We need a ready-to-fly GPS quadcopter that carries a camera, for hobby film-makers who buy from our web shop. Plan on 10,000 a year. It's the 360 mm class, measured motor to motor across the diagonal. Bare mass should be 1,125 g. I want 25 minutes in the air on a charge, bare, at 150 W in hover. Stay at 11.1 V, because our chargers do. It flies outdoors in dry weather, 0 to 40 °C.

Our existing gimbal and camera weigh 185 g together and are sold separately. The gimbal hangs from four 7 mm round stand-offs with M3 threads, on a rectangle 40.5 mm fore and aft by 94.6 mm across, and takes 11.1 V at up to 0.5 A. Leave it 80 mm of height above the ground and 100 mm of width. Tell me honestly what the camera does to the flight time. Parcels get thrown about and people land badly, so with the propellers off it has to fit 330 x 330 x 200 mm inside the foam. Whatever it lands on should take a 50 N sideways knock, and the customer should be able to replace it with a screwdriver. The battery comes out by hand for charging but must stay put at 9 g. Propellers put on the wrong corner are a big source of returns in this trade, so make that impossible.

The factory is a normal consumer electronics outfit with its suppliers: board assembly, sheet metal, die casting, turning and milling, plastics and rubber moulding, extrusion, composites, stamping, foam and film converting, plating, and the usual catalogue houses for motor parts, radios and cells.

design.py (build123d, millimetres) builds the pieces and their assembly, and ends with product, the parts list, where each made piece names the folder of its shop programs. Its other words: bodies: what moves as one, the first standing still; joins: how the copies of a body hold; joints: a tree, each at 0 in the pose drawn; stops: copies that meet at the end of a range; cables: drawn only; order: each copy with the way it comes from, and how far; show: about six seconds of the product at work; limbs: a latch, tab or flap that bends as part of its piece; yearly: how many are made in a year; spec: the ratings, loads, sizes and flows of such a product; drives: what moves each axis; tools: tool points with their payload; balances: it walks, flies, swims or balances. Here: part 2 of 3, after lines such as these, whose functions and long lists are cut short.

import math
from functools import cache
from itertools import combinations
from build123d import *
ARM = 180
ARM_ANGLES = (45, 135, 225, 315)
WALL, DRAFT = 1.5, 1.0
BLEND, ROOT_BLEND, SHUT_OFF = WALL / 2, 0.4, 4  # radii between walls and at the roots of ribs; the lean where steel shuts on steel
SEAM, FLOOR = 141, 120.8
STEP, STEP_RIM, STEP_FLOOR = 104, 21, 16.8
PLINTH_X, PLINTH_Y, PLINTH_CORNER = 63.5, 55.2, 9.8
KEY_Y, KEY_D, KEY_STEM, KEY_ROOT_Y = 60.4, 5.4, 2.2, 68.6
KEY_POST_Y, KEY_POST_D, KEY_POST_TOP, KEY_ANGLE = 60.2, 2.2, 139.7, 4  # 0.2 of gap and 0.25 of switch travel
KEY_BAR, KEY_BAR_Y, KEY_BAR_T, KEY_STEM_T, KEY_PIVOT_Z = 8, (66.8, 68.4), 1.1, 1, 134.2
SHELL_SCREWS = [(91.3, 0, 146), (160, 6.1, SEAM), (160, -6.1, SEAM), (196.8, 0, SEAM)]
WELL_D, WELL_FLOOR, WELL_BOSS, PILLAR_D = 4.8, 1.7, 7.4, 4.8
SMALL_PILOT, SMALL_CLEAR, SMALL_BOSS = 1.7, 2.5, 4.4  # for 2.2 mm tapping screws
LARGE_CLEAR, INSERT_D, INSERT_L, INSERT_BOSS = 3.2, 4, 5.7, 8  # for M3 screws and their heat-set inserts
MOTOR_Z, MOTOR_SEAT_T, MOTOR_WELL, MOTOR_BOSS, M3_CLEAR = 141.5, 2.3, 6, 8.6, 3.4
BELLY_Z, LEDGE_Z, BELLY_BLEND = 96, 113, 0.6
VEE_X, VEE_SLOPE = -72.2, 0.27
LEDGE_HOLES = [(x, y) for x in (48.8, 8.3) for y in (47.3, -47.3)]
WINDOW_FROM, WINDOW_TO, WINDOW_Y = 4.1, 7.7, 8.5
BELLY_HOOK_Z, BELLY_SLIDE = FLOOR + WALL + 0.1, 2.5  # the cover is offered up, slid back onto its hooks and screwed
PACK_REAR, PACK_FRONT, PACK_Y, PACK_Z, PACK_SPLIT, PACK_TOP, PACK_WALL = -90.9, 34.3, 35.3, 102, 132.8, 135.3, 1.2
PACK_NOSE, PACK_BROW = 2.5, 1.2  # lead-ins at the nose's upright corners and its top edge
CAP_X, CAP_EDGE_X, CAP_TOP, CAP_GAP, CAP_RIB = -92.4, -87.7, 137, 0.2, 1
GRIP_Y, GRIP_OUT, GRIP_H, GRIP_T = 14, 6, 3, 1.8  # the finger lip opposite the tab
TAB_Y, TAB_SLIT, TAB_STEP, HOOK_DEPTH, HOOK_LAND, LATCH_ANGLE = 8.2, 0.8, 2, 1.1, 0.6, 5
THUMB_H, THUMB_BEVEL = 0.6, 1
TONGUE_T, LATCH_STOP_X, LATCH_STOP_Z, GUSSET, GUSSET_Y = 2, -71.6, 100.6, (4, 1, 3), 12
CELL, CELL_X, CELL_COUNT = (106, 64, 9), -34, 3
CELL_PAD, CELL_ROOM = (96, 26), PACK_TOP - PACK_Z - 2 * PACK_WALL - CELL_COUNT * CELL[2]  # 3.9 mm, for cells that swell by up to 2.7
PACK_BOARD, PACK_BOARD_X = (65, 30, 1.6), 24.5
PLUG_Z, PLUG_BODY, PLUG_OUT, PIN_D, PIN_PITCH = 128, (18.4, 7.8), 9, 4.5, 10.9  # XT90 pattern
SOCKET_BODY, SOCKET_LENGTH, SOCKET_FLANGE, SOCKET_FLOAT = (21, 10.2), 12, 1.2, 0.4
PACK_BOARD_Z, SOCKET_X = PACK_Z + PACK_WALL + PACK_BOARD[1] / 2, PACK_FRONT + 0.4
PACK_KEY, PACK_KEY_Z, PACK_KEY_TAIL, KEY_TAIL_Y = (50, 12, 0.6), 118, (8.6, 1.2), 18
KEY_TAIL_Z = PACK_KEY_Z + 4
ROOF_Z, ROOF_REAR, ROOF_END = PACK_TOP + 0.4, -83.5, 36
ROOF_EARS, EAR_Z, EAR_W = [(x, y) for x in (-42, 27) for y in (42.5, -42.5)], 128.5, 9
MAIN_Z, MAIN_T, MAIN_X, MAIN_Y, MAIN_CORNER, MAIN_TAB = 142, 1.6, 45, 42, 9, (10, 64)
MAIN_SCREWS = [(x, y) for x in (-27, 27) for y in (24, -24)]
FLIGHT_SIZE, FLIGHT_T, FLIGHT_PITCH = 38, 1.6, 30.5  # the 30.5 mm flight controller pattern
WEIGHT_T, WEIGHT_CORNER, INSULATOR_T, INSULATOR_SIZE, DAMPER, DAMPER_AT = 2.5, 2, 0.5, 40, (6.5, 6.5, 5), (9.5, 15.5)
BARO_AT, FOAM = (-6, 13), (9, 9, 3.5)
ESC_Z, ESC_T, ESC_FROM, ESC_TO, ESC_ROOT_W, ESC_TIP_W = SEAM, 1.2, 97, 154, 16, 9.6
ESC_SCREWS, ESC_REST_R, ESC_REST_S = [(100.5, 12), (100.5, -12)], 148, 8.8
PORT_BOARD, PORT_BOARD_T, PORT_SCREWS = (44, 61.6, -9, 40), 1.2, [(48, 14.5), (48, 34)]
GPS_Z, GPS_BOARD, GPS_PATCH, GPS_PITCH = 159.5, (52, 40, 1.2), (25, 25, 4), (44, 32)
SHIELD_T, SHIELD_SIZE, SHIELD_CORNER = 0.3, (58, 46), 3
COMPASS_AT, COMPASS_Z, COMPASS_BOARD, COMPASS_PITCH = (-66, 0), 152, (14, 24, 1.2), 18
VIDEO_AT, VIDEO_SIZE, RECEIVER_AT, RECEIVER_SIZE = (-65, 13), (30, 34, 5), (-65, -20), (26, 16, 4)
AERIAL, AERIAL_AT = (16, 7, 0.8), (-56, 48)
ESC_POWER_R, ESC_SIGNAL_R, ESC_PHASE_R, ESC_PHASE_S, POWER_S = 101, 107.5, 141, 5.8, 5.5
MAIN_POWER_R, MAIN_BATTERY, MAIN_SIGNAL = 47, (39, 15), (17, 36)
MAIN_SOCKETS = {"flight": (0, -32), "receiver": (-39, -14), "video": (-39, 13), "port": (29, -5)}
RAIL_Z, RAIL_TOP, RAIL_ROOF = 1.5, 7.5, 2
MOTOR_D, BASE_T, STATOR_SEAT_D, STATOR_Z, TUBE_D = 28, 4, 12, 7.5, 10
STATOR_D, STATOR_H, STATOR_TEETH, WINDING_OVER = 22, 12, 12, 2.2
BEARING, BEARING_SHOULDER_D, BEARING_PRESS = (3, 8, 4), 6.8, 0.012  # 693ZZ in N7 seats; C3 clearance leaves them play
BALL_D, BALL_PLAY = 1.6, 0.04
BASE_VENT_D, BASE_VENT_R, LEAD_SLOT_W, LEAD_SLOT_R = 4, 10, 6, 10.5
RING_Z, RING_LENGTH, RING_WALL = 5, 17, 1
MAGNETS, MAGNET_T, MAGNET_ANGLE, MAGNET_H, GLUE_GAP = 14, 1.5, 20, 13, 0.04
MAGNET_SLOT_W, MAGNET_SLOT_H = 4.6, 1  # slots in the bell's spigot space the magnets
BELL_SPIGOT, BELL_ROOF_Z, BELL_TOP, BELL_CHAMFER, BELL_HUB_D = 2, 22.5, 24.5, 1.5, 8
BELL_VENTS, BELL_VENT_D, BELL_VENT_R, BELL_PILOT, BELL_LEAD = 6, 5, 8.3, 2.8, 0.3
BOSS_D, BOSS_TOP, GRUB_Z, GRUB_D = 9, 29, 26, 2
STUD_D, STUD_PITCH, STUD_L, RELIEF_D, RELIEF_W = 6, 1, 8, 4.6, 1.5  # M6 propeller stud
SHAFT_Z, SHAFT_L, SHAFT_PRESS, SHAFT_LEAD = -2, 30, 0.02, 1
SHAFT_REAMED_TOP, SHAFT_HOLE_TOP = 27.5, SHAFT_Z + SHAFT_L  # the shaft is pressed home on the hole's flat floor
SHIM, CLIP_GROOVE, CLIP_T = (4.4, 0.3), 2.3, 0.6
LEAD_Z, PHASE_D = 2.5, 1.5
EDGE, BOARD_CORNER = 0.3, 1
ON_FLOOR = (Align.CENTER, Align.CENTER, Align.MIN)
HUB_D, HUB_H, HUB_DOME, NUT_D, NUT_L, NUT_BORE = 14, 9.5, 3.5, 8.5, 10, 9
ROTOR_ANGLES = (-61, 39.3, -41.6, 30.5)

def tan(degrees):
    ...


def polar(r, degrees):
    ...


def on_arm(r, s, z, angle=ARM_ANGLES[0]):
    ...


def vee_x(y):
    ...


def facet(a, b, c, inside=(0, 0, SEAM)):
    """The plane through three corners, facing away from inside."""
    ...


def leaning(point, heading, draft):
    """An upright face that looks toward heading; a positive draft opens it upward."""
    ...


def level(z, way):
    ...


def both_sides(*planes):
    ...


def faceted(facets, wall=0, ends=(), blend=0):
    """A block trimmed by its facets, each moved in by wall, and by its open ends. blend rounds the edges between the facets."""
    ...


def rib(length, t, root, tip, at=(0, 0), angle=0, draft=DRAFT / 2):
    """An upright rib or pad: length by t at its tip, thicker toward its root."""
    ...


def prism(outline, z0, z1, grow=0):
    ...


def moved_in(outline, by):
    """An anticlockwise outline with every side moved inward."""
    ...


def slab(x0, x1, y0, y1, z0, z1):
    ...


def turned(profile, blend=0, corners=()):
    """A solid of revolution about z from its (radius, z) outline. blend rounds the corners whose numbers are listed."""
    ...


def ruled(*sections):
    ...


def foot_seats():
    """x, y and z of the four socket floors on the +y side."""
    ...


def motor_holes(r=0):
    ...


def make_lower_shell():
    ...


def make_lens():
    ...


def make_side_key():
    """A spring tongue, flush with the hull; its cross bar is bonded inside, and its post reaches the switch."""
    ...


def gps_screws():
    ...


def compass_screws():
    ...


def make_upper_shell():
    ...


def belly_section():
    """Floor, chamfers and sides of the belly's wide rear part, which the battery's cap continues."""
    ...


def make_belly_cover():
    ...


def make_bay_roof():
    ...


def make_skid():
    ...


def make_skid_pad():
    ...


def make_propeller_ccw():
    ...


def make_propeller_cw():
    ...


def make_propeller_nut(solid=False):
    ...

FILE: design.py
# ---------------------------------------------------------------- battery
def cap_skin(wall=0, front=CAP_EDGE_X):
    """The cap narrows a little toward the rear, for draft."""
    lean = lambda p: Plane(Vector(CAP_EDGE_X, p.origin.Y, p.origin.Z), z_dir=p.z_dir + Vector(-tan(DRAFT), 0, 0))
    floor, *sides = belly_section()
    top = [level(CAP_TOP, 1), *both_sides(leaning((0, PLINTH_Y - 2, CAP_TOP), 90, -45))]
    return faceted([floor, *map(lean, sides + top), leaning((CAP_X, 0, 0), 180, 0)], wall, [leaning((front, 0, 0), 0, 0)])


def latch_window():
    """The way of the steel that forms the back of the latch's step; its head and sides lean, where it shuts."""
    floor, top, tip, rear, lean = BELLY_Z + WALL, BELLY_Z + 2 * WALL + 2 * CAP_GAP, TAB_Y + 0.1, CAP_X - 1, tan(SHUT_OFF - 1)
    step = lambda y: vee_x(y) - TAB_STEP - CAP_GAP
    head = lambda x, y: (x, y, top + (step(0) - x) * lean)
    sides = [(way * tip, way * (tip + (step(tip) - rear) * lean)) for way in (-1, 0, 1)]
    return ruled(*[[(rear, wide, floor), (step(y), y, floor + 0.2), head(step(y), y), head(rear, wide)] for y, wide in sides])


def grip_outline(z=0):
    """The finger lip in plan."""
    rear = CAP_X - GRIP_OUT
    tip = GRIP_Y - (CAP_EDGE_X - rear) * tan(SHUT_OFF)
    return [(rear, -tip, z), (CAP_EDGE_X, -GRIP_Y, z), (CAP_EDGE_X, GRIP_Y, z), (rear, tip, z)]


def grip_top():
    return Plane((CAP_EDGE_X, 0, CAP_TOP + 0.1), z_dir=(tan(DRAFT), 0, 1))


def finger_lip():
    """A shelf that runs back from the cap's top and ends in an upturned ridge."""
    rear, under, lean = CAP_X - GRIP_OUT, CAP_TOP - WALL, tan(DRAFT)
    trough = grip_top().origin.Z + (CAP_EDGE_X - rear - GRIP_T) * lean
    with BuildPart() as lip:
        with BuildSketch(Plane.XZ):
            Polygon((CAP_EDGE_X, under), (CAP_EDGE_X, grip_top().origin.Z), (rear + GRIP_T, trough), (rear + GRIP_T, trough + GRIP_H), (rear + 0.6, trough + GRIP_H - 0.05),
                    (rear, trough + GRIP_H - 0.6), (rear, under + 0.8), (rear + 0.6, under + 0.2), (CAP_X + WALL, under), align=None)
        extrude(amount=GRIP_Y + 1, both=True)
        add(ruled(grip_outline(under - 1), grip_outline(CAP_TOP + 2 * GRIP_H)), mode=Mode.INTERSECT)
    return lip.part


def thumb_pad():
    """The tab's bevelled pad, which rises toward the V."""
    root = CAP_EDGE_X + 2
    outline = [(root, 0.1 - TAB_Y), *((vee_x(y) - CAP_GAP - 0.1, y) for y in (0.1 - TAB_Y, 0, TAB_Y - 0.1)), (root, TAB_Y - 0.1)]
    pad = ruled([(x, y, BELLY_Z + 0.05) for x, y in outline], [(x, y, BELLY_Z - THUMB_H) for x, y in moved_in(outline, THUMB_BEVEL)])
    return pad & faceted([facet((root, 0, BELLY_Z - 0.1), (root, 1, BELLY_Z - 0.1), (VEE_X, 0, BELLY_Z - THUMB_H))])


@cache
def make_battery_cap():
    floor = BELLY_Z + WALL
    arm_z = floor + CAP_GAP
    edge = [(vee_x(y) - CAP_GAP, y) for y in (PLINTH_Y - 1, 0, 1 - PLINTH_Y)]
    # The latch from the side, measured from the V: a step, an arm above the belly's floor, a hook with a lead-in.
    catch, nose = WINDOW_FROM + CAP_GAP, WINDOW_TO - 2 * CAP_GAP
    profile = [(-TAB_STEP - CAP_GAP, floor - 0.5), (-CAP_GAP, floor - 0.5), (-CAP_GAP + 0.02, arm_z), (catch - 0.02, arm_z), (catch, floor - HOOK_DEPTH), (catch + HOOK_LAND, floor - HOOK_DEPTH),
               (nose, arm_z + CAP_GAP), (nose, arm_z + WALL - 0.12), (-TAB_STEP - CAP_GAP, arm_z + WALL)]
    with BuildPart() as tongue:
        add(faceted([Plane((PACK_REAR, 0, BELLY_Z + TONGUE_T), z_dir=(tan(0.6), 0, 1)), *belly_section()], 0, [leaning((PACK_REAR - 0.5, 0, 0), 180, 0)]))
        add(prism([(CAP_X, 1 - PLINTH_Y), (CAP_X, PLINTH_Y - 1), *edge], BELLY_Z - 1, FLOOR), mode=Mode.INTERSECT)
    with BuildPart() as cap:
        add(cap_skin())
        add(cap_skin(WALL, CAP_EDGE_X + 1), mode=Mode.SUBTRACT)
        add([tongue.part, finger_lip(), thumb_pad()])
        land = slab(PACK_REAR - 0.1, PACK_REAR + 1, -PACK_Y - 0.2, PACK_Y + 0.2, PACK_Z - 0.2, PACK_SPLIT - 3)
        add(land & faceted([leaning((PACK_REAR, 0, PACK_SPLIT), 0, -DRAFT / 2)]))  # the weld's land leans with the tray's drafted end
        for way in (1, -1):  # ribs that locate the case
            y = way * (PACK_Y + 0.1 + CAP_RIB / 2)
            add(slab(PACK_REAR - 0.1, CAP_EDGE_X - 0.3, y - CAP_RIB / 2, y + CAP_RIB / 2, PACK_Z - 1, CAP_TOP - 1))
            add(slab(PACK_REAR - 0.1, CAP_EDGE_X - 0.3, way * (TAB_Y + 4), y, PACK_Z - 0.1 - CAP_RIB, PACK_Z - 0.1))
            add(slab(CAP_EDGE_X, VEE_X + 1, way * TAB_Y, way * (TAB_Y + TAB_SLIT), BELLY_Z - 1, floor + 1), mode=Mode.SUBTRACT)
        add(ruled(*[[(vee_x(y) + x, y, z) for x, z in profile] for y in (-TAB_Y, 0, TAB_Y)]))
        add(latch_window(), mode=Mode.SUBTRACT)
        with BuildSketch(Plane.YZ.offset(CAP_X)):  # the key's recess and the slot for its tail
            with Locations((0, PACK_KEY_Z)):
                RectangleRounded(PACK_KEY[0] + 0.4, PACK_KEY[1] + 0.4, 3.2)
        extrude(amount=PACK_KEY[2] - 0.1, mode=Mode.SUBTRACT)
        add(slab(CAP_X - 1, PACK_REAR + 1, KEY_TAIL_Y - PACK_KEY_TAIL[0] / 2, KEY_TAIL_Y + PACK_KEY_TAIL[0] / 2, KEY_TAIL_Z - PACK_KEY_TAIL[1] / 2, KEY_TAIL_Z + PACK_KEY_TAIL[1] / 2), mode=Mode.SUBTRACT)
    return cap.part


def case_skin(way, wall=0, past=0, blend=0):
    """The battery's case below (way -1) or above (1) its split; it is open toward the cap."""
    draft = -way * DRAFT / 2
    facets = [level(PACK_TOP if way > 0 else PACK_Z, way), leaning((PACK_FRONT, 0, PACK_SPLIT), 0, draft),
              *both_sides(leaning((0, PACK_Y, PACK_SPLIT), 90, draft), leaning((PACK_FRONT - PACK_NOSE, PACK_Y, PACK_SPLIT), 45, draft))]
    facets.append(leaning((PACK_FRONT - PACK_BROW, 0, PACK_TOP), 0, -45))
    return faceted(facets, wall, [level(PACK_SPLIT - way * past, -way), leaning((PACK_REAR - past, 0, PACK_SPLIT), 180, draft)], blend)


def plug_notch():
    return rib(4 * PACK_WALL, PLUG_BODY[0] + 0.3, PACK_SPLIT + 1, PLUG_Z - PLUG_BODY[1] / 2 - 0.1, (PACK_FRONT - PACK_WALL / 2, 0), draft=SHUT_OFF - 1)


@cache
def make_battery_tray():
    with BuildPart() as tray:
        add(case_skin(-1))
        fillet(tray.faces().sort_by(Axis.Z)[0].edges().sort_by(Axis.X)[1:], 1.5 * PACK_WALL)
        add(case_skin(-1, PACK_WALL, 1, PACK_WALL / 2), mode=Mode.SUBTRACT)
        for x in (PACK_BOARD_X - 0.9, PACK_BOARD_X + PACK_BOARD[2] + 0.9):  # slots for the board
            for way in (1, -1):
                add(rib(1.2, 3, PACK_Z + 1, PACK_BOARD_Z, (x, way * (PACK_Y - PACK_WALL - 1.2))))
        add(rib(1, 2 * TAB_Y - 4, PACK_Z + 0.1, LATCH_STOP_Z, (LATCH_STOP_X, 0)))  # the latch's stop
        add(plug_notch(), mode=Mode.SUBTRACT)
    return tray.part


@cache
def make_battery_lid():
    with BuildPart() as lid:
        add(case_skin(1))
        add(case_skin(1, PACK_WALL, 1), mode=Mode.SUBTRACT)
        for way in (1, -1):  # tongues that locate it in the tray for welding
            add(rib(CELL[0], 1, PACK_TOP - 1, PACK_SPLIT - 1, (CELL_X, way * (PACK_Y - PACK_WALL - 0.65))))
            add(rib(CELL[0], 1, PACK_TOP - 1, PACK_SPLIT, (CELL_X, way * (PACK_Y - PACK_WALL - 0.1))))
        long, t, deep = GUSSET
        for x in (PACK_BOARD_X - 0.2 - long / 2, PACK_BOARD_X + PACK_BOARD[2] + 0.2 + long / 2):  # they carry the plug's push and pull
            add(rib(long, t, PACK_TOP - 1, PACK_TOP - PACK_WALL - deep, (x, GUSSET_Y)))
    return lid.part


def make_cell():
    with BuildPart() as cell:
        Box(*CELL, align=ON_FLOOR)
        fillet(cell.edges().filter_by(Axis.X), 2)
    return cell.part


def make_cell_pad():
    with BuildPart() as pad:
        Box(*CELL_PAD, CELL_ROOM, align=ON_FLOOR)
    return pad.part


def keyed_section(size):
    """The outline of an XT90 body across y and z: two cut corners key it, on the side of the minus pole."""
    w, h, cut = size[0] / 2, size[1] / 2, 2
    return [(w, h), (cut - w, h), (-w, h - cut), (-w, cut - h), (cut - w, -h), (w, -h)]


def make_battery_plug():
    """From the face of the battery's board."""
    length = PACK_FRONT + PLUG_OUT - PACK_BOARD_X - PACK_BOARD[2]
    with BuildPart() as plug:
        with BuildSketch(Plane.YZ):
            Polygon(*keyed_section(PLUG_BODY), align=None)
        extrude(amount=length, dir=(1, 0, 0))
        chamfer(plug.faces().sort_by(Axis.X)[-1].edges(), 0.8)
        for x, depth, mode in ((length, PLUG_OUT, Mode.SUBTRACT), (0, PACK_BOARD[2] + 0.6, Mode.ADD)):
            with BuildSketch(Plane.YZ.offset(x)):
                with GridLocations(PIN_PITCH, 1, 2, 1):
                    Circle(PIN_D / 2 + 0.02 * (mode == Mode.SUBTRACT))
            extrude(amount=-depth, mode=mode)
    return plug.part


def make_battery_socket():
    """From its mouth; its flanges straddle the end wall of the bay roof, where it floats to meet the plug."""
    with BuildPart() as socket:
        Box(SOCKET_LENGTH, *SOCKET_BODY, align=(Align.MIN, Align.CENTER, Align.CENTER))
        for x in (0, ROOF_END + WALL + 0.25 - SOCKET_X):
            add(slab(x, x + SOCKET_FLANGE, -SOCKET_BODY[0] / 2 - 2, SOCKET_BODY[0] / 2 + 2, FLOOR + WALL + SOCKET_FLOAT - PLUG_Z, SOCKET_BODY[1] / 2))
        with BuildSketch(Plane.YZ):
            Polygon(*keyed_section([v + 0.3 for v in PLUG_BODY]), align=None)
        extrude(amount=PLUG_OUT, dir=(1, 0, 0), mode=Mode.SUBTRACT)
        with BuildSketch(Plane.YZ.offset(1)):
            with GridLocations(PIN_PITCH, 1, 2, 1):
                Circle(PIN_D / 2)
        extrude(amount=SOCKET_LENGTH + 2)
    return socket.part


def make_battery_key():
    with BuildPart() as key:
        with BuildSketch():
            RectangleRounded(*PACK_KEY[:2], 3)
        extrude(amount=PACK_KEY[2])
        with Locations((-12, 0, PACK_KEY[2])):
            Cone(4, 3.4, 0.5, align=ON_FLOOR)
        with Locations((6, 0, PACK_KEY[2])), GridLocations(5, 1, 4, 1):
            Cylinder(1, 0.2, align=ON_FLOOR)
    return key.part


# ---------------------------------------------------------------- motor
BASE_TOP = STATOR_Z + STATOR_H
RING_TOP_Z = RING_Z + RING_LENGTH
RING_BORE = MOTOR_D - 2 * RING_WALL
SHAFT_D = BEARING[0]
GROUND_D = SHAFT_D - 0.006  # g5: it slides through the bearings' inner rings, so no force passes their balls
HUB_FACE = RING_TOP_Z - BELL_SPIGOT
GROOVE_TOP, GROOVE_W = -SHIM[1], CLIP_T + 0.05


def base_profile():
    seat, shoulder, tube, rim = (BEARING[1] - BEARING_PRESS) / 2, BEARING_SHOULDER_D / 2, TUBE_D / 2, MOTOR_D / 2
    return [(seat + EDGE, 0), (rim - 1, 0), (rim, 1), (rim, BASE_T), (STATOR_SEAT_D / 2, BASE_T), (STATOR_SEAT_D / 2, STATOR_Z), (tube, STATOR_Z), (tube, BASE_TOP - EDGE), (tube - EDGE, BASE_TOP),
            (seat + EDGE, BASE_TOP), (seat, BASE_TOP - EDGE), (seat, BASE_TOP - BEARING[2]), (shoulder, BASE_TOP - BEARING[2]), (shoulder, BEARING[2]), (seat, BEARING[2]), (seat, EDGE)]


def base_vents():
    return [polar(BASE_VENT_R, a) for a in (0, 90, 270)]


def make_motor_base():
    with BuildPart() as base:
        add(turned(base_profile()))
        with BuildSketch():
            with Locations(*motor_holes()):
                Circle(3 / 2)  # M3
            with Locations(*base_vents()):
                Circle(BASE_VENT_D / 2)
            SlotCenterPoint((-MOTOR_D / 2, 0), (-LEAD_SLOT_R, 0), LEAD_SLOT_W)
        extrude(amount=BASE_T, mode=Mode.SUBTRACT)
    return base.part


def make_stator():
    """The lamination stack with its twelve coils and three leads."""
    r = STATOR_D / 2
    with BuildPart() as coil:
        with BuildSketch(Plane.YZ.offset(TUBE_D / 2 + 1.8)):
            with Locations((0, STATOR_Z + STATOR_H / 2)):
                SlotOverall(STATOR_H + 2 * WINDING_OVER, 3.3, rotation=90)
        extrude(amount=2.9)
    with BuildPart() as stator:
        with BuildSketch(Plane.XY.offset(STATOR_Z)):
            Circle(r)
            Circle(r - 0.9, mode=Mode.SUBTRACT)
            with PolarLocations(r, STATOR_TEETH, 180 / STATOR_TEETH):
                Rectangle(3, 1.2, mode=Mode.SUBTRACT)
            Circle(TUBE_D / 2 + 1.6)
            with PolarLocations(r - 2.6, STATOR_TEETH):
                Rectangle(4.4, 1.6)
            Circle((TUBE_D + GLUE_GAP) / 2, mode=Mode.SUBTRACT)
        extrude(amount=STATOR_H)
        with PolarLocations(0, STATOR_TEETH):
            add(coil.part)
        with Locations((-LEAD_SLOT_R + 1.5, 0, LEAD_Z - PHASE_D / 2)):
            Box(PHASE_D, 3 * PHASE_D, STATOR_Z - LEAD_Z, align=ON_FLOOR)
        with BuildSketch(Plane.YZ.offset(-LEAD_SLOT_R + 1.5)):
            with Locations((0, LEAD_Z)):
                SlotOverall(3 * PHASE_D + 0.4, PHASE_D + 0.2)
        extrude(amount=LEAD_SLOT_R - 1.5 - MOTOR_D / 2)
    return stator.part


def ball_row(play=0):
    return Pos(0, 0, BEARING[2] / 2) * Solid.make_torus((BEARING[0] + BEARING[1]) / 4, BALL_D / 2 + play)


def make_bearing_outer():
    """With its shields and balls."""
    bore, r, w = 2.45, BEARING[1] / 2, BEARING[2]
    with BuildPart() as ring:
        add(turned([(bore, 0.2), (r - 0.7, 0.2), (r - 0.7, 0), (r - 0.15, 0), (r, 0.15), (r, w - 0.15), (r - 0.15, w), (r - 0.7, w), (r - 0.7, w - 0.2), (bore, w - 0.2)]))
        add(ball_row())
    return ring.part


def make_bearing_inner():
    with BuildPart() as ring:
        add(turned([(SHAFT_D / 2, 0), (2.3, 0), (2.3, BEARING[2]), (SHAFT_D / 2, BEARING[2])]))
        add(ball_row(BALL_PLAY), mode=Mode.SUBTRACT)
    return ring.part


def make_magnet_ring():
    inner, outer = RING_BORE / 2, MOTOR_D / 2
    return turned([(inner, 0), (outer - EDGE, 0), (outer, EDGE), (outer, RING_LENGTH), (inner + EDGE, RING_LENGTH), (inner, RING_LENGTH - EDGE)])


def make_magnet():
    r = (RING_BORE - GLUE_GAP) / 2
    with BuildPart() as magnet:
        with BuildSketch(Plane.XZ):
            with Locations((r, 0)):
                Rectangle(MAGNET_T, MAGNET_H, align=(Align.MAX, Align.MIN))
        revolve(axis=Axis.Z, revolution_arc=MAGNET_ANGLE)
    return magnet.part


def make_shaft():
    r, groove, top = GROUND_D / 2, CLIP_GROOVE / 2, SHAFT_Z + SHAFT_L
    return turned([(0, SHAFT_Z), (r - EDGE, SHAFT_Z), (r, SHAFT_Z + EDGE), (r, GROOVE_TOP - GROOVE_W), (groove, GROOVE_TOP - GROOVE_W), (groove, GROOVE_TOP), (r, GROOVE_TOP), (r, top - SHAFT_LEAD), (r - EDGE, top), (0, top)])


def bell_outline():
    """The bell from its rim to the tip of the stud."""
    rim, boss, stud, relief = MOTOR_D / 2, BOSS_D / 2, STUD_D / 2, RELIEF_D / 2
    tip, lead = BOSS_TOP + STUD_L, stud - relief
    return [(rim, RING_TOP_Z), (rim, BELL_TOP - BELL_CHAMFER), (rim - BELL_CHAMFER, BELL_TOP), (boss, BELL_TOP), (boss, BOSS_TOP), (relief, BOSS_TOP), (relief, BOSS_TOP + RELIEF_W),
            (stud, BOSS_TOP + RELIEF_W), (stud, tip - lead), (relief, tip), (0, tip)]


def bell():
    hole, spigot, teeth = (SHAFT_D - SHAFT_PRESS) / 2, (RING_BORE - GLUE_GAP) / 2, HUB_FACE - MAGNET_SLOT_H
    inner = spigot - MAGNET_T
    with BuildPart() as part:
        add(turned([(0, SHAFT_HOLE_TOP), (BELL_PILOT / 2, SHAFT_HOLE_TOP), (BELL_PILOT / 2, SHAFT_REAMED_TOP), (hole, SHAFT_REAMED_TOP),
                    (hole, HUB_FACE + BELL_LEAD), (hole + BELL_LEAD, HUB_FACE), (BELL_HUB_D / 2, HUB_FACE), (BELL_HUB_D / 2, BELL_ROOF_Z),
                    (inner, BELL_ROOF_Z), (inner, teeth), (spigot - EDGE, teeth), (spigot, teeth + EDGE), (spigot, RING_TOP_Z), *bell_outline()]))
        with BuildSketch(Plane.XY.offset(HUB_FACE)):
            with PolarLocations(inner + MAGNET_T / 2, MAGNETS):
                Rectangle(3 * MAGNET_T, MAGNET_SLOT_W)
        extrude(amount=-MAGNET_SLOT_H, mode=Mode.SUBTRACT)
        with Locations((0, 0, BELL_ROOF_Z)), PolarLocations(BELL_VENT_R, BELL_VENTS, 180 / BELL_VENTS):
            Cylinder(BELL_VENT_D / 2, BELL_TOP - BELL_ROOF_Z, align=ON_FLOOR, mode=Mode.SUBTRACT)
        with BuildSketch(Plane.YZ):
            with Locations((0, GRUB_Z)):
                Circle(GRUB_D / 2)
        extrude(amount=BOSS_D / 2, mode=Mode.SUBTRACT)
    return part.part


def make_bell_right():
    """Its stud is threaded M6, right-handed."""
    return bell()


def make_bell_left():
    """Its stud is threaded M6, left-handed."""
    return bell()


def make_shim():
    return turned([(SHAFT_D / 2 + 0.05, 0), (SHIM[0] / 2, 0), (SHIM[0] / 2, SHIM[1]), (SHAFT_D / 2 + 0.05, SHIM[1])])


def make_wave_washer():
    """It lifts the rotor against its clip, as the thrust does, and preloads both bearings."""
    return turned([(SHAFT_D / 2 + 0.05, 0), (SHIM[0] / 2, 0), (SHIM[0] / 2, HUB_FACE - BASE_TOP), (SHAFT_D / 2 + 0.05, HUB_FACE - BASE_TOP)])


def make_clip():
    with BuildPart() as clip:
        with BuildSketch():
            Circle(3)
            Circle(CLIP_GROOVE / 2, mode=Mode.SUBTRACT)
            Polygon((0, -0.97), (1, -0.97), (3, -1.3), (3, 1.3), (1, 0.97), (0, 0.97), align=None, mode=Mode.SUBTRACT)
        extrude(amount=CLIP_T)
    return clip.part


# ---------------------------------------------------------------- boards and modules
def board(outline, t, holes=()):
    """holes: (x, y, diameter)"""
    with BuildPart() as part:
        with BuildSketch() as sketch:
            Polygon(*outline, align=None)
            fillet(sketch.vertices(), BOARD_CORNER)
            for x, y, d in holes:
                with Locations((x, y)):
                    Circle(d / 2, mode=Mode.SUBTRACT)
        extrude(amount=t, dir=(0, 0, 1))
    return part.part


def box_outline(x0, x1, y0, y1):
    return [(x0, y0), (x1, y0), (x1, y1), (x0, y1)]


def mount_places():
    return [(sx * FLIGHT_PITCH / 2, sy * FLIGHT_PITCH / 2) for sx in (1, -1) for sy in (1, -1)]

def damper_places():
    return [(sx * DAMPER_AT[0], sy * DAMPER_AT[1]) for sx in (1, -1) for sy in (1, -1)]


def main_signal(angle):
    return tuple(math.copysign(v, w) for v, w in zip(MAIN_SIGNAL, polar(1, angle)))


def main_board_plan():
    x, y, c, (tab, reach) = MAIN_X, MAIN_Y, MAIN_CORNER, MAIN_TAB
    half = [(x - c, -y), (x, c - y), (x, y - c), (x - c, y), (tab / 2, y), (tab / 2, reach)]
    return half + [(-a, b) for a, b in half[::-1]], MAIN_T, [(*at, SMALL_CLEAR) for at in MAIN_SCREWS]


def flight_board_plan():
    return box_outline(*[-FLIGHT_SIZE / 2, FLIGHT_SIZE / 2] * 2), FLIGHT_T, [(*at, LARGE_CLEAR) for at in mount_places()]


def speed_controller_plan():
    half = [(ESC_FROM, -ESC_ROOT_W), (STEP + 4, -ESC_ROOT_W), (ESC_TO, -ESC_TIP_W)]
    return half + [(r, -s) for r, s in half[::-1]], ESC_T, [(*at, SMALL_CLEAR) for at in ESC_SCREWS]


def port_board_plan():
    """Its parts hang below it, so its y runs against the aircraft's."""
    x0, x1, y0, y1 = PORT_BOARD
    return box_outline(x0, x1, -y1, -y0), PORT_BOARD_T, [(x, -y, SMALL_CLEAR) for x, y in PORT_SCREWS]


def battery_board_plan():
    w, h, t = PACK_BOARD
    return box_outline(-w / 2, w / 2, -h / 2, h / 2), t, [(way * PIN_PITCH / 2, PLUG_Z - PACK_BOARD_Z, PIN_D + 0.2) for way in (1, -1)]


def make_main_board():
    return board(*main_board_plan())


def make_flight_board():
    return board(*flight_board_plan())


def make_speed_controller():
    return board(*speed_controller_plan())


def make_port_board():
    return board(*port_board_plan())


def make_battery_board():
    return board(*battery_board_plan())


def make_gps_shield():
    with BuildPart() as shield:
        with BuildSketch():
            RectangleRounded(*SHIELD_SIZE, SHIELD_CORNER)
            with Locations(*gps_screws()):
                Circle(SMALL_CLEAR / 2, mode=Mode.SUBTRACT)
        extrude(amount=SHIELD_T)
    return shield.part


def make_gps_module():
    w, d, t = GPS_BOARD
    with BuildPart() as module:
        add(board(box_outline(-w / 2, w / 2, -d / 2, d / 2), t, [(*at, SMALL_CLEAR) for at in gps_screws()]))
        for x, size in ((0, GPS_PATCH), (-19.5, (10, 12, 2.4)), (w / 2 - 2.2, (4.4, 7, 2.9))):  # patch, receiver, socket
            with Locations((x, 0, t)):
                Box(*size, align=ON_FLOOR)
    return module.part


def make_compass_module():
    w, d, t = COMPASS_BOARD
    with BuildPart() as module:
        add(board(box_outline(-w / 2, w / 2, -d / 2, d / 2), t, [(0, way * COMPASS_PITCH / 2, SMALL_CLEAR) for way in (1, -1)]))
        for x, size in ((-2.5, (3, 3, 1)), (w / 2 - 2.2, (4.4, 6, 2.9))):  # sensor, socket
            with Locations((x, 0, t)):
                Box(*size, align=ON_FLOOR)
    return module.part


def radio_module(size):
    """A board with its shielding can, its socket at +x and its aerial plug at -x."""
    w, d, h = size
    with BuildPart() as module:
        Box(w, d, 1, align=ON_FLOOR)
        for x, part in ((-0.5, (w - 11, d - 3, h - 1)), (w / 2 - 2.2, (4.4, 7, 2.9)), (2 - w / 2, (2.6, 2.6, 2))):
            with Locations((x, 0, 1)):
                Box(*part, align=ON_FLOOR)
    return module.part


def make_video_module():
    return radio_module(VIDEO_SIZE)


def make_receiver():
    return radio_module(RECEIVER_SIZE)


def make_aerial():
    with BuildPart() as aerial:
        with BuildSketch():
            RectangleRounded(*AERIAL[:2], 1)
        extrude(amount=AERIAL[2])
    return aerial.part


def make_damper():
    with BuildPart() as damper:
        Box(*DAMPER, align=ON_FLOOR)
    return damper.part


def mount_plate(size, t, hole):
    with BuildPart() as plate:
        with BuildSketch():
            RectangleRounded(size, size, WEIGHT_CORNER)
            with Locations(*mount_places()):
                Circle(hole / 2, mode=Mode.SUBTRACT)
        extrude(amount=t)
    return plate.part


def make_sensor_weight():
    return mount_plate(FLIGHT_SIZE, WEIGHT_T, 3)  # M3


def make_insulator():
    return mount_plate(INSULATOR_SIZE, INSULATOR_T, LARGE_CLEAR)


def make_barometer_foam():
    with BuildPart() as foam:
        Box(*FOAM, align=ON_FLOOR)
        Box(FOAM[0] - 2, FOAM[1] - 2, FOAM[2] / 2, align=ON_FLOOR, mode=Mode.SUBTRACT)
    return foam.part


# ---------------------------------------------------------------- screws
def pan_screw(d, length, head, high, point):
    r = head / 2
    with BuildPart() as screw:
        add(turned([(0, -length), (d / 2 - point[0], -length), (d / 2, point[1] - length), (d / 2, 0), (r, 0), (r, 0.58 * high), (0.66 * r, high), (0, high)]))
        with BuildSketch(Plane.XY.offset(high)):
            for angle in (0, 90):
                Rectangle(0.55 * head, 0.12 * head, rotation=angle)
        extrude(amount=-high / 2, mode=Mode.SUBTRACT)
    return screw.part


def make_small_screw():
    return pan_screw(2.2, 6.5, 4.2, 1.83, (0.9, 1.76))


def make_belly_screw():
    return pan_screw(3, 8, 5.6, 2.4, (0.35, 0.36))


def make_insert():
    return turned([(3 / 2, -INSERT_L), (INSERT_D / 2, -INSERT_L), (INSERT_D / 2, 0), (3 / 2, 0)])


def make_mount_screw():
    return pan_screw(3, 4, 5.6, 2.4, (0.35, 0.36))


def socket_screw(profile, key, top):
    with BuildPart() as screw:
        add(turned(profile))
        with BuildSketch(Plane.XY.offset(top)):
            RegularPolygon(key / 2, 6, major_radius=False)
        extrude(amount=-0.6 * key, mode=Mode.SUBTRACT)
    return screw.part


def make_motor_screw():
    return socket_screw([(0, -6), (1.15, -6), (1.5, -5.64), (1.5, 0), (2.75, 0), (2.75, 2.7), (2.5, 3), (0, 3)], 2.5, 3)


def make_grub_screw():
    return socket_screw([(0, -3), (0.75, -3), (1, -2.76), (1, 0), (0, 0)], 0.9, 0)


# ---------------------------------------------------------------- assembly
UPWARD = Rot(180, 0, 0)
MOTORS = [Rot(0, 0, a) * Pos(ARM, 0, MOTOR_Z) for a in ARM_ANGLES]
ROTORS = [Location(on_arm(ARM, 0, MOTOR_Z, a), (0, 0, turn)) for a, turn in zip(ARM_ANGLES, ROTOR_ANGLES)]
ARMS = [Rot(0, 0, a) for a in ARM_ANGLES]
SIDES = [Rot(0, 0, 0), Rot(0, 0, 180)]
WEIGHT_Z = MAIN_Z + MAIN_T + DAMPER[2]
FLIGHT_Z = WEIGHT_Z + WEIGHT_T + INSULATOR_T
GPS_UNDER, COMPASS_UNDER = GPS_Z - GPS_BOARD[2], COMPASS_Z - COMPASS_BOARD[2]

if __name__ == "__main__":
    lens, skid, cell, small, belly_screw, mount_screw = make_lens(), make_skid(), make_cell(), make_small_screw(), make_belly_screw(), make_mount_screw()
    base, stator, outer, inner, ring, magnet = make_motor_base(), make_stator(), make_bearing_outer(), make_bearing_inner(), make_magnet_ring(), make_magnet()
    shaft, shim, clip, grub, motor_screw = make_shaft(), make_shim(), make_clip(), make_grub_screw(), make_motor_screw()
    bell_right, bell_left, ccw, cw, nut_right, nut_left = make_bell_right(), make_bell_left(), make_propeller_ccw(), make_propeller_cw(), make_propeller_nut(), make_propeller_nut()
    controller, damper, pad, aerial, wave, insert = make_speed_controller(), make_damper(), make_skid_pad(), make_aerial(), make_wave_washer(), make_insert()
    assembly = Compound(children=[
        Location() * make_lower_shell(),  # Lower shell-1
        Location() * make_upper_shell(),  # Upper shell-1
        Location() * make_belly_cover(),  # Belly cover-1
        Location() * make_bay_roof(),  # Bay roof-1
        *[arm * lens for arm in ARMS],  # Lens
        Location() * make_side_key(),  # Side key-1
        *[side * skid for side in SIDES],  # Skid
        *[side * end * pad for side in SIDES for end in (Location(), Pos(0, 0, RAIL_Z) * Rot(0, 180, 0))],  # Skid pad
        *[motor * base for motor in MOTORS],  # Motor base
        *[motor * stator for motor in MOTORS],  # Stator
        *[motor * Pos(0, 0, z) * outer for motor in MOTORS for z in (0, BASE_TOP - BEARING[2])],  # Bearing outer ring
        *[rotor * Pos(0, 0, z) * inner for rotor in ROTORS for z in (0, BASE_TOP - BEARING[2])],  # Bearing inner ring
        *[rotor * bell_right for rotor in ROTORS[0::2]],  # Bell right-hand
        *[rotor * bell_left for rotor in ROTORS[1::2]],  # Bell left-hand
        *[rotor * Pos(0, 0, RING_Z) * ring for rotor in ROTORS],  # Magnet ring
        *[rotor * Pos(0, 0, HUB_FACE - MAGNET_H) * Rot(0, 0, 360 * k / MAGNETS - MAGNET_ANGLE / 2) * magnet for rotor in ROTORS for k in range(MAGNETS)],  # Magnet
        *[rotor * shaft for rotor in ROTORS],  # Motor shaft
        *[rotor * Pos(0, 0, GROOVE_TOP) * shim for rotor in ROTORS],  # Shim
        *[rotor * Pos(0, 0, BASE_TOP) * wave for rotor in ROTORS],  # Wave washer
        *[rotor * Pos(0, 0, GROOVE_TOP - CLIP_T) * clip for rotor in ROTORS],  # Shaft clip
        *[rotor * Pos(BOSS_D / 2, 0, GRUB_Z) * Rot(0, 90, 0) * grub for rotor in ROTORS],  # Grub screw
        *[rotor * Pos(0, 0, BOSS_TOP) * ccw for rotor in ROTORS[0::2]],  # Propeller CCW
        *[rotor * Pos(0, 0, BOSS_TOP) * cw for rotor in ROTORS[1::2]],  # Propeller CW
        *[rotor * Pos(0, 0, BOSS_TOP) * nut_right for rotor in ROTORS[0::2]],  # Hub nut right-hand
        *[rotor * Pos(0, 0, BOSS_TOP) * nut_left for rotor in ROTORS[1::2]],  # Hub nut left-hand
        *[motor * Pos(*at, -MOTOR_SEAT_T) * UPWARD * motor_screw for motor in MOTORS for at in motor_holes()],  # Motor screw
        Location() * make_battery_tray(),  # Battery tray-1
        Location() * make_battery_lid(),  # Battery lid-1
        Location() * make_battery_cap(),  # Battery cap-1
        *[Pos(CELL_X, 0, PACK_Z + PACK_WALL + k * CELL[2]) * cell for k in range(CELL_COUNT)],  # Cell
        Pos(CELL_X, 0, PACK_Z + PACK_WALL + CELL_COUNT * CELL[2]) * make_cell_pad(),  # Cell pad-1
        Location(Plane((PACK_BOARD_X, 0, PACK_BOARD_Z), (0, 1, 0), (1, 0, 0))) * make_battery_board(),  # Battery board-1
        Pos(PACK_BOARD_X + PACK_BOARD[2], 0, PLUG_Z) * make_battery_plug(),  # Battery plug-1
        Location(Plane((CAP_X + PACK_KEY[2] - 0.1, 0, PACK_KEY_Z), (0, 1, 0), (-1, 0, 0))) * make_battery_key(),  # Battery key-1
        Pos(SOCKET_X, 0, PLUG_Z) * make_battery_socket(),  # Battery socket-1
        Pos(0, 0, MAIN_Z) * make_main_board(),  # Main board-1
        Pos(0, 0, FLIGHT_Z) * make_flight_board(),  # Flight controller-1
        Pos(*BARO_AT, FLIGHT_Z + FLIGHT_T) * make_barometer_foam(),  # Barometer foam-1
        *[Pos(*at, MAIN_Z + MAIN_T) * damper for at in damper_places()],  # Damper
        Pos(0, 0, WEIGHT_Z) * make_sensor_weight(),  # Sensor weight-1
        Pos(0, 0, WEIGHT_Z + WEIGHT_T) * make_insulator(),  # Insulator-1
        *[arm * Pos(0, 0, ESC_Z) * controller for arm in ARMS],  # Speed controller
        Pos(0, 0, FLOOR) * UPWARD * make_port_board(),  # Port board-1
        Pos(0, 0, GPS_UNDER) * make_gps_module(),  # GPS module-1
        Pos(0, 0, GPS_UNDER - SHIELD_T) * make_gps_shield(),  # GPS shield-1
        Pos(*COMPASS_AT, COMPASS_UNDER) * make_compass_module(),  # Compass module-1
        Pos(*VIDEO_AT, ROOF_Z + WALL) * make_video_module(),  # Video module-1
        Pos(*RECEIVER_AT, ROOF_Z + WALL) * make_receiver(),  # Receiver-1
        *[Pos(AERIAL_AT[0], way * AERIAL_AT[1], FLOOR + WALL) * aerial for way in (1, -1)],  # Aerial
        *[arm * Pos(r, s, z - WELL_FLOOR) * UPWARD * small for arm in ARMS for r, s, z in SHELL_SCREWS],  # Shell screw
        *[side * Pos(x, y + WALL, z) * Rot(-90, 0, 0) * small for side in SIDES for x, y, z in foot_seats()],  # Skid screw
        *[arm * Pos(*at, ESC_Z + ESC_T) * small for arm in ARMS for at in ESC_SCREWS],  # Controller screw
        *[Pos(*at, EAR_Z + WALL) * small for at in ROOF_EARS],  # Roof screw
        *[Pos(*at, MAIN_Z + MAIN_T) * small for at in MAIN_SCREWS],  # Main board screw
        *[Pos(*at, FLOOR - PORT_BOARD_T) * UPWARD * small for at in PORT_SCREWS],  # Port board screw
        *[Pos(*at, GPS_UNDER - SHIELD_T) * UPWARD * small for at in gps_screws()],  # GPS screw
        *[Pos(*at, COMPASS_UNDER) * UPWARD * small for at in compass_screws()],  # Compass screw
        *[Pos(*at, FLOOR - WALL) * UPWARD * belly_screw for at in LEDGE_HOLES],  # Belly screw
        *[Pos(*at, FLOOR) * UPWARD * insert for at in LEDGE_HOLES],  # Ledge insert
        *[Pos(*at, FLIGHT_Z + FLIGHT_T) * mount_screw for at in mount_places()],  # Mount screw
    ])


# ---------------------------------------------------------------- product
def copies(name, first, last):
    return [f"{name}-{n}" for n in range(first, last + 1)]


def put(names, way, travel):
    return {"put": [names] if isinstance(names, str) else names, "from": list(way), "travel": travel}


def thread(male, d, pitch, start, end):
    return {"male": male, "d": d, "pitch": pitch, "from": list(start), "to": list(end)}


def made(folder, material, finish, **more):
    return {"folder": folder, "material": material, "finish": finish, **more}


def bought(name, material, finish, grams, **more):
    return {"bought": name, "material": material, "finish": finish, "grams": grams, **more}


UP, DOWN = (0, 0, 1), (0, 0, -1)
BELL_THREADS = [thread(True, STUD_D, STUD_PITCH, (0, 0, BOSS_TOP + RELIEF_W), (0, 0, BOSS_TOP + STUD_L)), thread(False, GRUB_D, 0.4, (BOSS_D / 2, 0, GRUB_Z), (SHAFT_D / 2, 0, GRUB_Z))]
NUT_THREADS = [thread(False, STUD_D, STUD_PITCH, (0, 0, 0), (0, 0, NUT_BORE))]
BEARING_NAME = "ball bearing 693ZZ C3 3x8x4"
pieces = {
    "Lower shell": made("lower_shell", "PC-ABS", "#4a4a4c plastic"),
    "Upper shell": made("upper_shell", "PC-ABS", "#262628 plastic"),
    "Belly cover": made("belly_cover", "PC-ABS V0", "#353537 plastic"),
    "Bay roof": made("bay_roof", "PC-ABS V0", "#262628 plastic"),
    "Lens": made("lens", "PC", "#00e4ff plastic"),
    "Side key": made("side_key", "PC", "#4a4a4c plastic"),
    "Skid": made("skid", "PA6-GF30", "#141414 plastic"),
    "Skid pad": made("skid_pad", "rubber EPDM", "#141414 rubber"),
    "Propeller CCW": made("propeller_ccw", "PA6-GF30", "#141414 plastic"),
    "Propeller CW": made("propeller_cw", "PA6-GF30", "#141414 plastic"),
    "Battery tray": made("battery_tray", "ABS V0", "#181818 plastic"),
    "Battery lid": made("battery_lid", "ABS V0", "#181818 plastic"),
    "Battery cap": made("battery_cap", "PC-ABS V0", "#181818 plastic"),
    "Motor base": made("motor_base", "aluminium 6061-T6", "black anodised aluminium", threads=[thread(False, 3, 0.5, (*at, 0), (*at, BASE_T)) for at in motor_holes()]),
    "Bell right-hand": made("bell_right", "aluminium 7075-T6", "black anodised aluminium", threads=BELL_THREADS),
    "Bell left-hand": made("bell_left", "aluminium 7075-T6", "black anodised aluminium", threads=BELL_THREADS),
    "Magnet ring": made("magnet_ring", "mild steel S235", "nickel"),
    "Motor shaft": made("motor_shaft", "stainless steel 420", "stainless steel"),
    "GPS shield": made("gps_shield", "copper", "copper"),
    "Sensor weight": made("sensor_weight", "steel DC01", "zinc steel", threads=[thread(False, 3, 0.5, (*at, 0), (*at, WEIGHT_T)) for at in mount_places()]),
    "Insulator": made("insulator", "PET", "black plastic"),
    "Main board": made("main_board", "FR4", "green plastic"),
    "Flight controller": made("flight_controller", "FR4", "green plastic"),
    "Speed controller": made("speed_controller", "FR4", "green plastic"),
    "Port board": made("port_board", "FR4", "green plastic"),
    "Battery board": made("battery_board", "FR4", "green plastic"),
    "Stator": bought("brushless motor stator 2212 with 12 copper coils, 920 rpm/V, 11.1 V 20 A", "electrical steel M270-35A", "copper", 24),
    "Magnet": bought("NdFeB arc magnet N42SH 13 x 4.3 x 1.5", "NdFeB", "nickel", 0.62),
    "Bearing outer ring": bought(BEARING_NAME, "bearing steel 100Cr6", "steel", 0.6),
    "Bearing inner ring": bought(BEARING_NAME, "bearing steel 100Cr6", "steel", 0.25),
    "Shim": bought("shim washer 3.1 x 4.4 x 0.3", "brass", "brass", 0.02),
    "Wave washer": bought("wave spring washer 3.1 x 4.4, 0.8 high free, 6 N at 0.5", "spring steel", "steel", 0.01),
    "Shaft clip": {"bought": "DIN6799 2.3"},
    "Grub screw": {"bought": "ISO4026 M2x3"},
    "Hub nut right-hand": bought("knurled blind mould-in insert M6 x 10", "brass", "brass", 1.5, threads=NUT_THREADS),
    "Hub nut left-hand": bought("knurled blind mould-in insert M6 LH x 10", "brass", "brass", 1.5, threads=NUT_THREADS),
    "Cell": bought("lithium polymer pouch cell 3.7 V 6900 mAh 15C, 106 x 64 x 9", "lithium polymer", "aluminium", 128),
    "Cell pad": bought("self-adhesive soft open-cell foam pad 96 x 26 x 5", "foam", "black foam", 0.8),  # the lid squeezes it by 22%
    "Battery plug": bought("XT90 board plug, female, 90 A peak", "PA6", "yellow plastic", 7),
    # A catalogue panel socket has one flange with two screws; here two flanges hold it in a slot
    "Battery socket": bought("XT90 panel socket, male, 90 A peak", "PA6", "yellow plastic", 8),
    "Battery key": bought("self-adhesive membrane key with four LEDs and a seven-way flat tail, 5 V 20 mA", "PET", "#303030 plastic", 0.5),
    "GPS module": bought("GPS receiver module with 25 mm ceramic patch, 5 V 0.25 W", "FR4", "green plastic", 16),
    "Compass module": bought("three-axis compass module, 3.3 V 0.01 W", "FR4", "blue plastic", 1.2),
    "Video module": bought("5.8 GHz Wi-Fi video module, 5 V 1.5 W", "FR4", "steel", 8),
    "Receiver": bought("2.4 GHz nine-channel receiver module, 5 V 0.2 W", "FR4", "steel", 2.5),
    "Aerial": bought("self-adhesive dual-band 2.4 and 5.8 GHz board aerial", "FR4", "black plastic", 0.3),
    "Damper": bought("soft polyurethane foam pad 6.5 x 6.5 x 5, modulus 60 kPa, adhesive on both faces", "foam", "black foam", 0.03),
    "Barometer foam": bought("self-adhesive open-cell foam cap 9 x 9 x 3.5", "foam", "black foam", 0.02),
    "Motor screw": {"bought": "ISO4762 M3x6", "finish": "blackened steel"},  # tightened to 0.15 N m: 17 MPa on the seat
    "Belly screw": {"bought": "ISO7045 M3x8", "finish": "blackened steel"},
    "Ledge insert": {"bought": "INSERT M3x5.7"},
    "Mount screw": {"bought": "ISO7045 M3x4"},
    **{f"{use} screw": {"bought": "TAPPING 2.2x6.5", "finish": "blackened steel"} for use in ("Shell", "Skid", "Controller", "Roof", "Main board", "Port board", "GPS", "Compass")},
}

BATTERY = ["Battery tray-1", "Battery lid-1", "Battery cap-1", *copies("Cell", 1, CELL_COUNT), "Cell pad-1", "Battery board-1", "Battery plug-1", "Battery key-1"]
bodies, joints, drives, motor_steps, propeller_steps = {"frame": ["Lower shell-1"], "battery": BATTERY}, [], [], [], []
# Screws in metal come with a dry epoxy locking patch: a liquid anaerobic locker would crack the PC-ABS.
# Lenses and side key are solvent-bonded. The other glue here is adhesive tape or that patch, and the welds are ultrasonic
joins = [
    *[[f"Lens-{n}", "Lower shell-1", "glue"] for n in (1, 2, 3, 4)],
    *[[f"Skid pad-{n}", f"Skid-{(n + 1) // 2}", "glue"] for n in (1, 2, 3, 4)], *[[f"Aerial-{n}", "Lower shell-1", "glue"] for n in (1, 2)],
    ["Side key-1", "Lower shell-1", "glue"], ["Video module-1", "Bay roof-1", "glue"], ["Receiver-1", "Bay roof-1", "glue"], ["Barometer foam-1", "Flight controller-1", "glue"],
    ["Cell-1", "Battery tray-1", "glue"], ["Cell-2", "Cell-1", "glue"], ["Cell-3", "Cell-2", "glue"], ["Cell pad-1", "Cell-3", "glue"],
    ["Battery plug-1", "Battery board-1", "solder"], ["Battery key-1", "Battery cap-1", "glue"],
    *[[damper, face, "glue"] for damper in copies("Damper", 1, 4) for face in ("Main board-1", "Sensor weight-1")],
    *[[screw, "Sensor weight-1", "glue"] for screw in copies("Mount screw", 1, 4)], *[[insert, "Lower shell-1", "press"] for insert in copies("Ledge insert", 1, 4)],
    ["Battery lid-1", "Battery tray-1", "weld"], ["Battery cap-1", "Battery tray-1", "weld"], ["Battery cap-1", "Battery lid-1", "weld"],
]
for n, (angle, turn) in enumerate(zip(ARM_ANGLES, ROTOR_ANGLES), 1):
    hand, sense, pair = ("right", "CCW", (n + 1) // 2) if n % 2 else ("left", "CW", n // 2)
    cup, blades, nut = f"Bell {hand}-hand-{pair}", f"Propeller {sense}-{pair}", f"Hub nut {hand}-hand-{pair}"
    magnets, outers, inners = copies("Magnet", MAGNETS * (n - 1) + 1, MAGNETS * n), copies("Bearing outer ring", 2 * n - 1, 2 * n), copies("Bearing inner ring", 2 * n - 1, 2 * n)
    foot, spindle, yoke, radial = f"Motor base-{n}", f"Motor shaft-{n}", f"Magnet ring-{n}", (*polar(1, turn), 0)
    bodies[f"rotor {n}"] = [cup, yoke, *magnets, spindle, *inners, f"Shim-{n}", f"Wave washer-{n}", f"Shaft clip-{n}", f"Grub screw-{n}", blades, nut]
    joints.append({"name": f"rotor {n}", "type": "hinge", "on": "frame", "moves": f"rotor {n}", "at": list(on_arm(ARM, 0, MOTOR_Z + STATOR_Z, angle)), "axis": [0, 0, 1]})
    # 920 rpm/V is 0.0104 N m/A: 15 A rated, 20 A peak. On 11.1 V: 10,200 rpm unloaded, about 8,700 rpm and 8 N with the propeller.
    drives.append({"joint": f"rotor {n}", "by": [f"Stator-{n}", magnets[0]], "rated": 0.15, "peak": 0.2, "speed": 10200 * 6})
    joins += [[f"Stator-{n}", foot, "glue"], [yoke, cup, "glue"], [spindle, cup, "press"], [f"Shaft clip-{n}", spindle, "snap"], [blades, nut, "overmould"],
              [f"Grub screw-{n}", cup, "glue"], *[[screw, foot, "glue"] for screw in copies("Motor screw", 4 * n - 3, 4 * n)],
              *[[m, yoke, "glue"] for m in magnets], *[[o, foot, "press"] for o in outers]]
    motor_steps += [  # the finished bell is balanced with epoxy putty before it goes in
        {"group": f"bell {n}", "steps": [{"put": [cup]}, put(spindle, DOWN, 12), put(f"Grub screw-{n}", radial, 12), put(yoke, DOWN, 32), put(magnets, DOWN, 25), put(f"Wave washer-{n}", DOWN, 25)]},
        {"group": f"motor {n}", "steps": [{"put": [foot]}, put([outers[0], inners[0]], DOWN, 8), put([outers[1], inners[1]], UP, 8), put(f"Stator-{n}", UP, 22), put(f"@bell {n}", UP, 28),
                                          put(f"Shim-{n}", DOWN, 5), put(f"Shaft clip-{n}", [-v for v in radial], 20)]},
    ]
    propeller_steps += [{"group": f"propeller {n}", "steps": [{"put": [nut]}, put(blades, UP, 15)]}, put(f"@propeller {n}", UP, 15)]

BATTERY_TRAVEL = 130
joints.append({"name": "battery", "type": "slide", "on": "frame", "moves": "battery", "at": [CELL_X, 0, PACK_Z], "axis": [-1, 0, 0], "range": [0, BATTERY_TRAVEL], "comes_out": True,
               "after": {"latch": LATCH_ANGLE}, "holds_by": ["latch", "Belly cover-1"]})
limbs = [{"name": "latch", "of": "Battery cap-1", "box": [[CAP_EDGE_X, -TAB_Y - 0.3, BELLY_Z - 1.5], [VEE_X + WINDOW_TO + 1, TAB_Y + 0.3, PACK_Z - 2]],
          "at": [CAP_EDGE_X, 0, BELLY_Z + WALL / 2], "axis": [0, -1, 0], "range": [0, LATCH_ANGLE]},
         {"name": "side key", "of": "Side key-1", "box": [[-KEY_D, KEY_Y - KEY_D, FLOOR], [KEY_D, KEY_BAR_Y[0] - 0.1, SEAM]],
          "at": [0, KEY_BAR_Y[0] - 0.1, KEY_PIVOT_Z], "axis": [-1, 0, 0], "range": [0, KEY_ANGLE]}]  # its last 0.25 mm press the switch in

# Battery: the cells are taped into a stack and their straps soldered to the board on the bench, from its open front; stack and board go into the tray together.
#   The key is stuck on the loose cap with its tail through the slot. The tail is plugged into the board while the tray is still open; its spare
#   length lets the cap lie behind the tray while the lid is welded, and folds up behind the cells as the cap goes on.
# Aircraft: each motor is soldered to its controller and arm wires on the bench and run there; the arm and battery wires are soldered to the top of the main board.
#   The GPS and compass leads are long enough to be plugged while the canopy stands on edge beside the hull.
order = [
    *motor_steps,
    {"group": "battery board", "steps": [{"put": ["Battery board-1"]}, put("Battery plug-1", (1, 0, 0), 6)]},
    {"group": "cells", "steps": [{"put": ["Cell-1"]}, *[put(c, UP, 10) for c in copies("Cell", 2, CELL_COUNT)], put("Cell pad-1", UP, 10)]},
    {"group": "cap", "steps": [{"put": ["Battery cap-1"]}, put("Battery key-1", (-1, 0, 0), 10)]},
    {"group": "battery", "steps": [{"put": ["Battery tray-1"]}, put(["@cells", "@battery board"], UP, 38), put("Battery lid-1", UP, 10), put("@cap", (-1, 0, 0), 30)]},
    {"group": "bay", "steps": [{"put": ["Bay roof-1"]}, put("Battery socket-1", DOWN, 15), put(["Video module-1", "Receiver-1"], UP, 15)]},
    {"group": "sensor", "steps": [{"put": ["Sensor weight-1"]}, put("Insulator-1", UP, 10), put("Flight controller-1", UP, 10), put(copies("Mount screw", 1, 4), UP, 10), put("Barometer foam-1", UP, 10)]},
    {"group": "stack", "steps": [{"put": ["Main board-1"]}, put(copies("Damper", 1, 4), UP, 15), put("@sensor", UP, 15)]},
    {"group": "canopy", "steps": [{"put": ["Upper shell-1"]}, put(["GPS module-1", "Compass module-1"], DOWN, 30), put("GPS shield-1", DOWN, 25),
                                  put(copies("GPS screw", 1, 4) + copies("Compass screw", 1, 2), DOWN, 30)]},
    {"put": ["Lower shell-1"]}, put(copies("Ledge insert", 1, 4), DOWN, 10),
    put([*copies("Lens", 1, 4), *copies("Aerial", 1, 2), "Side key-1"], UP, 25),
    put("Port board-1", DOWN, 10), put(copies("Port board screw", 1, 2), DOWN, 12),
    {"put": ["Belly cover-1"], "path": [[BELLY_SLIDE, 0, 0], [0, 0, -20]]}, put(copies("Belly screw", 1, 4), DOWN, 35),
    *[put([f"@motor {n}", f"Speed controller-{n}"], UP, 15) for n in (1, 2, 3, 4)], put(copies("Motor screw", 1, 16), DOWN, 15), put(copies("Controller screw", 1, 8), UP, 15),
    put("@bay", UP, 30), put(copies("Roof screw", 1, 4), UP, 25),
    put("@stack", UP, 20), put(copies("Main board screw", 1, 4), UP, 25),
    put("@canopy", UP, 45), put(copies("Shell screw", 1, 16), DOWN, 35),
    put("Skid-1", (0, 1, 0), 40), put("Skid-2", (0, -1, 0), 40), put(copies("Skid screw", 1, 4), (0, 1, 0), 25), put(copies("Skid screw", 5, 8), (0, -1, 0), 25),
    put(copies("Skid pad", 1, 4), DOWN, 5),
    put("@battery", (-1, 0, 0), BATTERY_TRAVEL + 5),
    *propeller_steps,
]


def lead(d, colour, *corners, body="frame"):
    """A cable along straight runs, with bends of a little over three diameters' radius."""
    corners = [Vector(c) for c in corners]
    ways = [(b - a).normalized() for a, b in zip(corners, corners[1:])]
    through = [(corners[0], ways[0])]
    for corner, before, after in zip(corners[1:], ways, ways[1:]):
        back = max(3.3 * d * tan(before.get_angle(after) / 2), d)
        through += [(corner - before * back, before), (corner + after * back, after)]
    through.append((corners[-1], ways[-1]))
    return {"d": d, "finish": f"{colour} rubber", "through": [[body, [round(v, 2) for v in at], [round(v, 4) for v in way]] for at, way in through]}


def loom(count, across, *corners):
    """Loose 28 AWG wires side by side, at their plug's pitch: supply, ground, then the signals. Without across, they lie flat round the corners, 1 mm apart."""
    colours, corners = ["red", "black"] + ["white"] * count, [Vector(c) for c in corners]
    if across:
        steps = [Vector(across)] * len(corners)
    else:
        right = [(b - a).cross(Vector(UP)).normalized() for a, b in zip(corners, corners[1:])]
        steps = [right[0], *((a + b) / (1 + a.dot(b)) for a, b in zip(right, right[1:])), right[-1]]
    return [lead(0.8, colours[k], *(c + step * (k - (count - 1) / 2) for c, step in zip(corners, steps))) for k in range(count)]


# Rails
#   Battery, 11.1 V, 13 A in hover, 60 A at full thrust and 82 A peak: three cells (103 A), tabs, battery board (monitor, thermistor, shunts, switch,
#     three 30 A fuses side by side), XT90 (90 A), 12 AWG pair, main board. The monitor trips at 93 A (14 mV on its shunts), so it also guards the arm wires against a failed bridge.
#   Each arm, 11.1 V, 20 A peak: 18 AWG pair from the main board to its speed controller, which also feeds the arm's lamps.
#   5 V, 1 A: step-down converter on the main board, for flight controller, GPS, receiver, video module and ports.
#   3.3 V, 0.2 A: regulator on the flight controller, for its sensors and the compass.
#   Gimbal rail, 11.1 V, fused at 1 A: main board, eight-core port lead, gimbal socket on the port board. The camera's signal comes back the same way.
# Drives and sensors
#   Each motor: three 20 AWG phases from its speed controller, which senses the rotor by back-EMF and backs off when its thermistor is hot. There are no brakes or encoders.
#   Throttles: flight controller, fifteen-wire loom, main board, one three-core lead to each speed controller. Without pulses a controller stops.
#   GPS and compass: a lead each to the flight controller. Receiver and video module: a lead each to the main board, and a coaxial lead to an aerial.
#   The battery key reaches the battery board by its flat tail: fed from the first cell, it wakes the monitor, and it cuts all power.
#   The side key presses a 4 N switch under the main board.
#   Power wires and phases are soldered through holes and relieved with flexible adhesive; signal leads end in keyed JST SH plugs, the receiver's in a JST GH.
#   No two leads with unlike supplies share a plug: throttles have three ways, the compass four, GPS and video five, the port lead eight.
SOCKET_TALL, SOCKET_MIDDLE = 4.3, 1.5  # JST SH, upright and lying
MAIN_TOP, ESC_TOP, FLIGHT_TOP, MODULE_Z = MAIN_Z + MAIN_T, ESC_Z + ESC_T, FLIGHT_Z + FLIGHT_T, ROOF_Z + WALL + 1
PLUGGED, OVERHEAD, FLIGHT_PLUG = MAIN_TOP + SOCKET_TALL, MAIN_TOP + 8.6, FLIGHT_TOP + SOCKET_MIDDLE
LOOP_X, LOOP_Z = 64.2, 152.8  # the battery wires loop up through the nose, so that the socket can float
cables = []
for way, colour in ((1, "red"), (-1, "black")):
    pin_y, pad_y = way * PIN_PITCH / 2, way * MAIN_BATTERY[1]
    cables.append(lead(4, colour, (SOCKET_X + SOCKET_LENGTH + 3, pin_y, PLUG_Z), (LOOP_X, pin_y, PLUG_Z), (LOOP_X, pad_y, LOOP_Z), (MAIN_BATTERY[0] + 4, pad_y, LOOP_Z), (MAIN_BATTERY[0], pad_y, MAIN_TOP + 2)))
    for a in ARM_ANGLES:
        runs = ((MAIN_POWER_R, MAIN_TOP + 1.1), (MAIN_POWER_R + 10, MAIN_TOP + 2), (ESC_POWER_R - 10, MAIN_TOP + 2), (ESC_POWER_R, ESC_TOP + 1.1))
        cables.append(lead(2.2, colour, *(on_arm(r, way * POWER_S, z, a) for r, z in runs)))
for a in ARM_ANGLES:
    for k, colour in ((1, "red"), (0, "yellow"), (-1, "black")):
        high = MOTOR_Z + LEAD_Z
        runs = ((ARM - MOTOR_D / 2, k * PHASE_D, high), (ESC_TO + 3.5, k * PHASE_D, high), (ESC_TO - 2.5, k * ESC_PHASE_S, high + 0.5), (ESC_PHASE_R + 3.5, k * ESC_PHASE_S, high + 0.5), (ESC_PHASE_R, k * ESC_PHASE_S, ESC_TOP + PHASE_D / 2))
        cables.append(lead(PHASE_D, colour, *(on_arm(*p, a) for p in runs)))
    side = POWER_S * math.copysign(1, Vector(*main_signal(a)).rotate(Axis.Z, -a).Y)
    runs = ((STEP - 20, side, OVERHEAD), (STEP - 7, side, OVERHEAD), (ESC_SIGNAL_R, 0, OVERHEAD), (ESC_SIGNAL_R, 0, ESC_TOP + SOCKET_TALL))
    cables.append(lead(1.2, "white", (*main_signal(a), PLUGGED), (*main_signal(a), OVERHEAD), *(on_arm(*p, a) for p in runs)))
gps_plug, port_plug, (port_x, port_y) = GPS_Z + SOCKET_MIDDLE, FLOOR - PORT_BOARD_T - SOCKET_MIDDLE, MAIN_SOCKETS["port"]
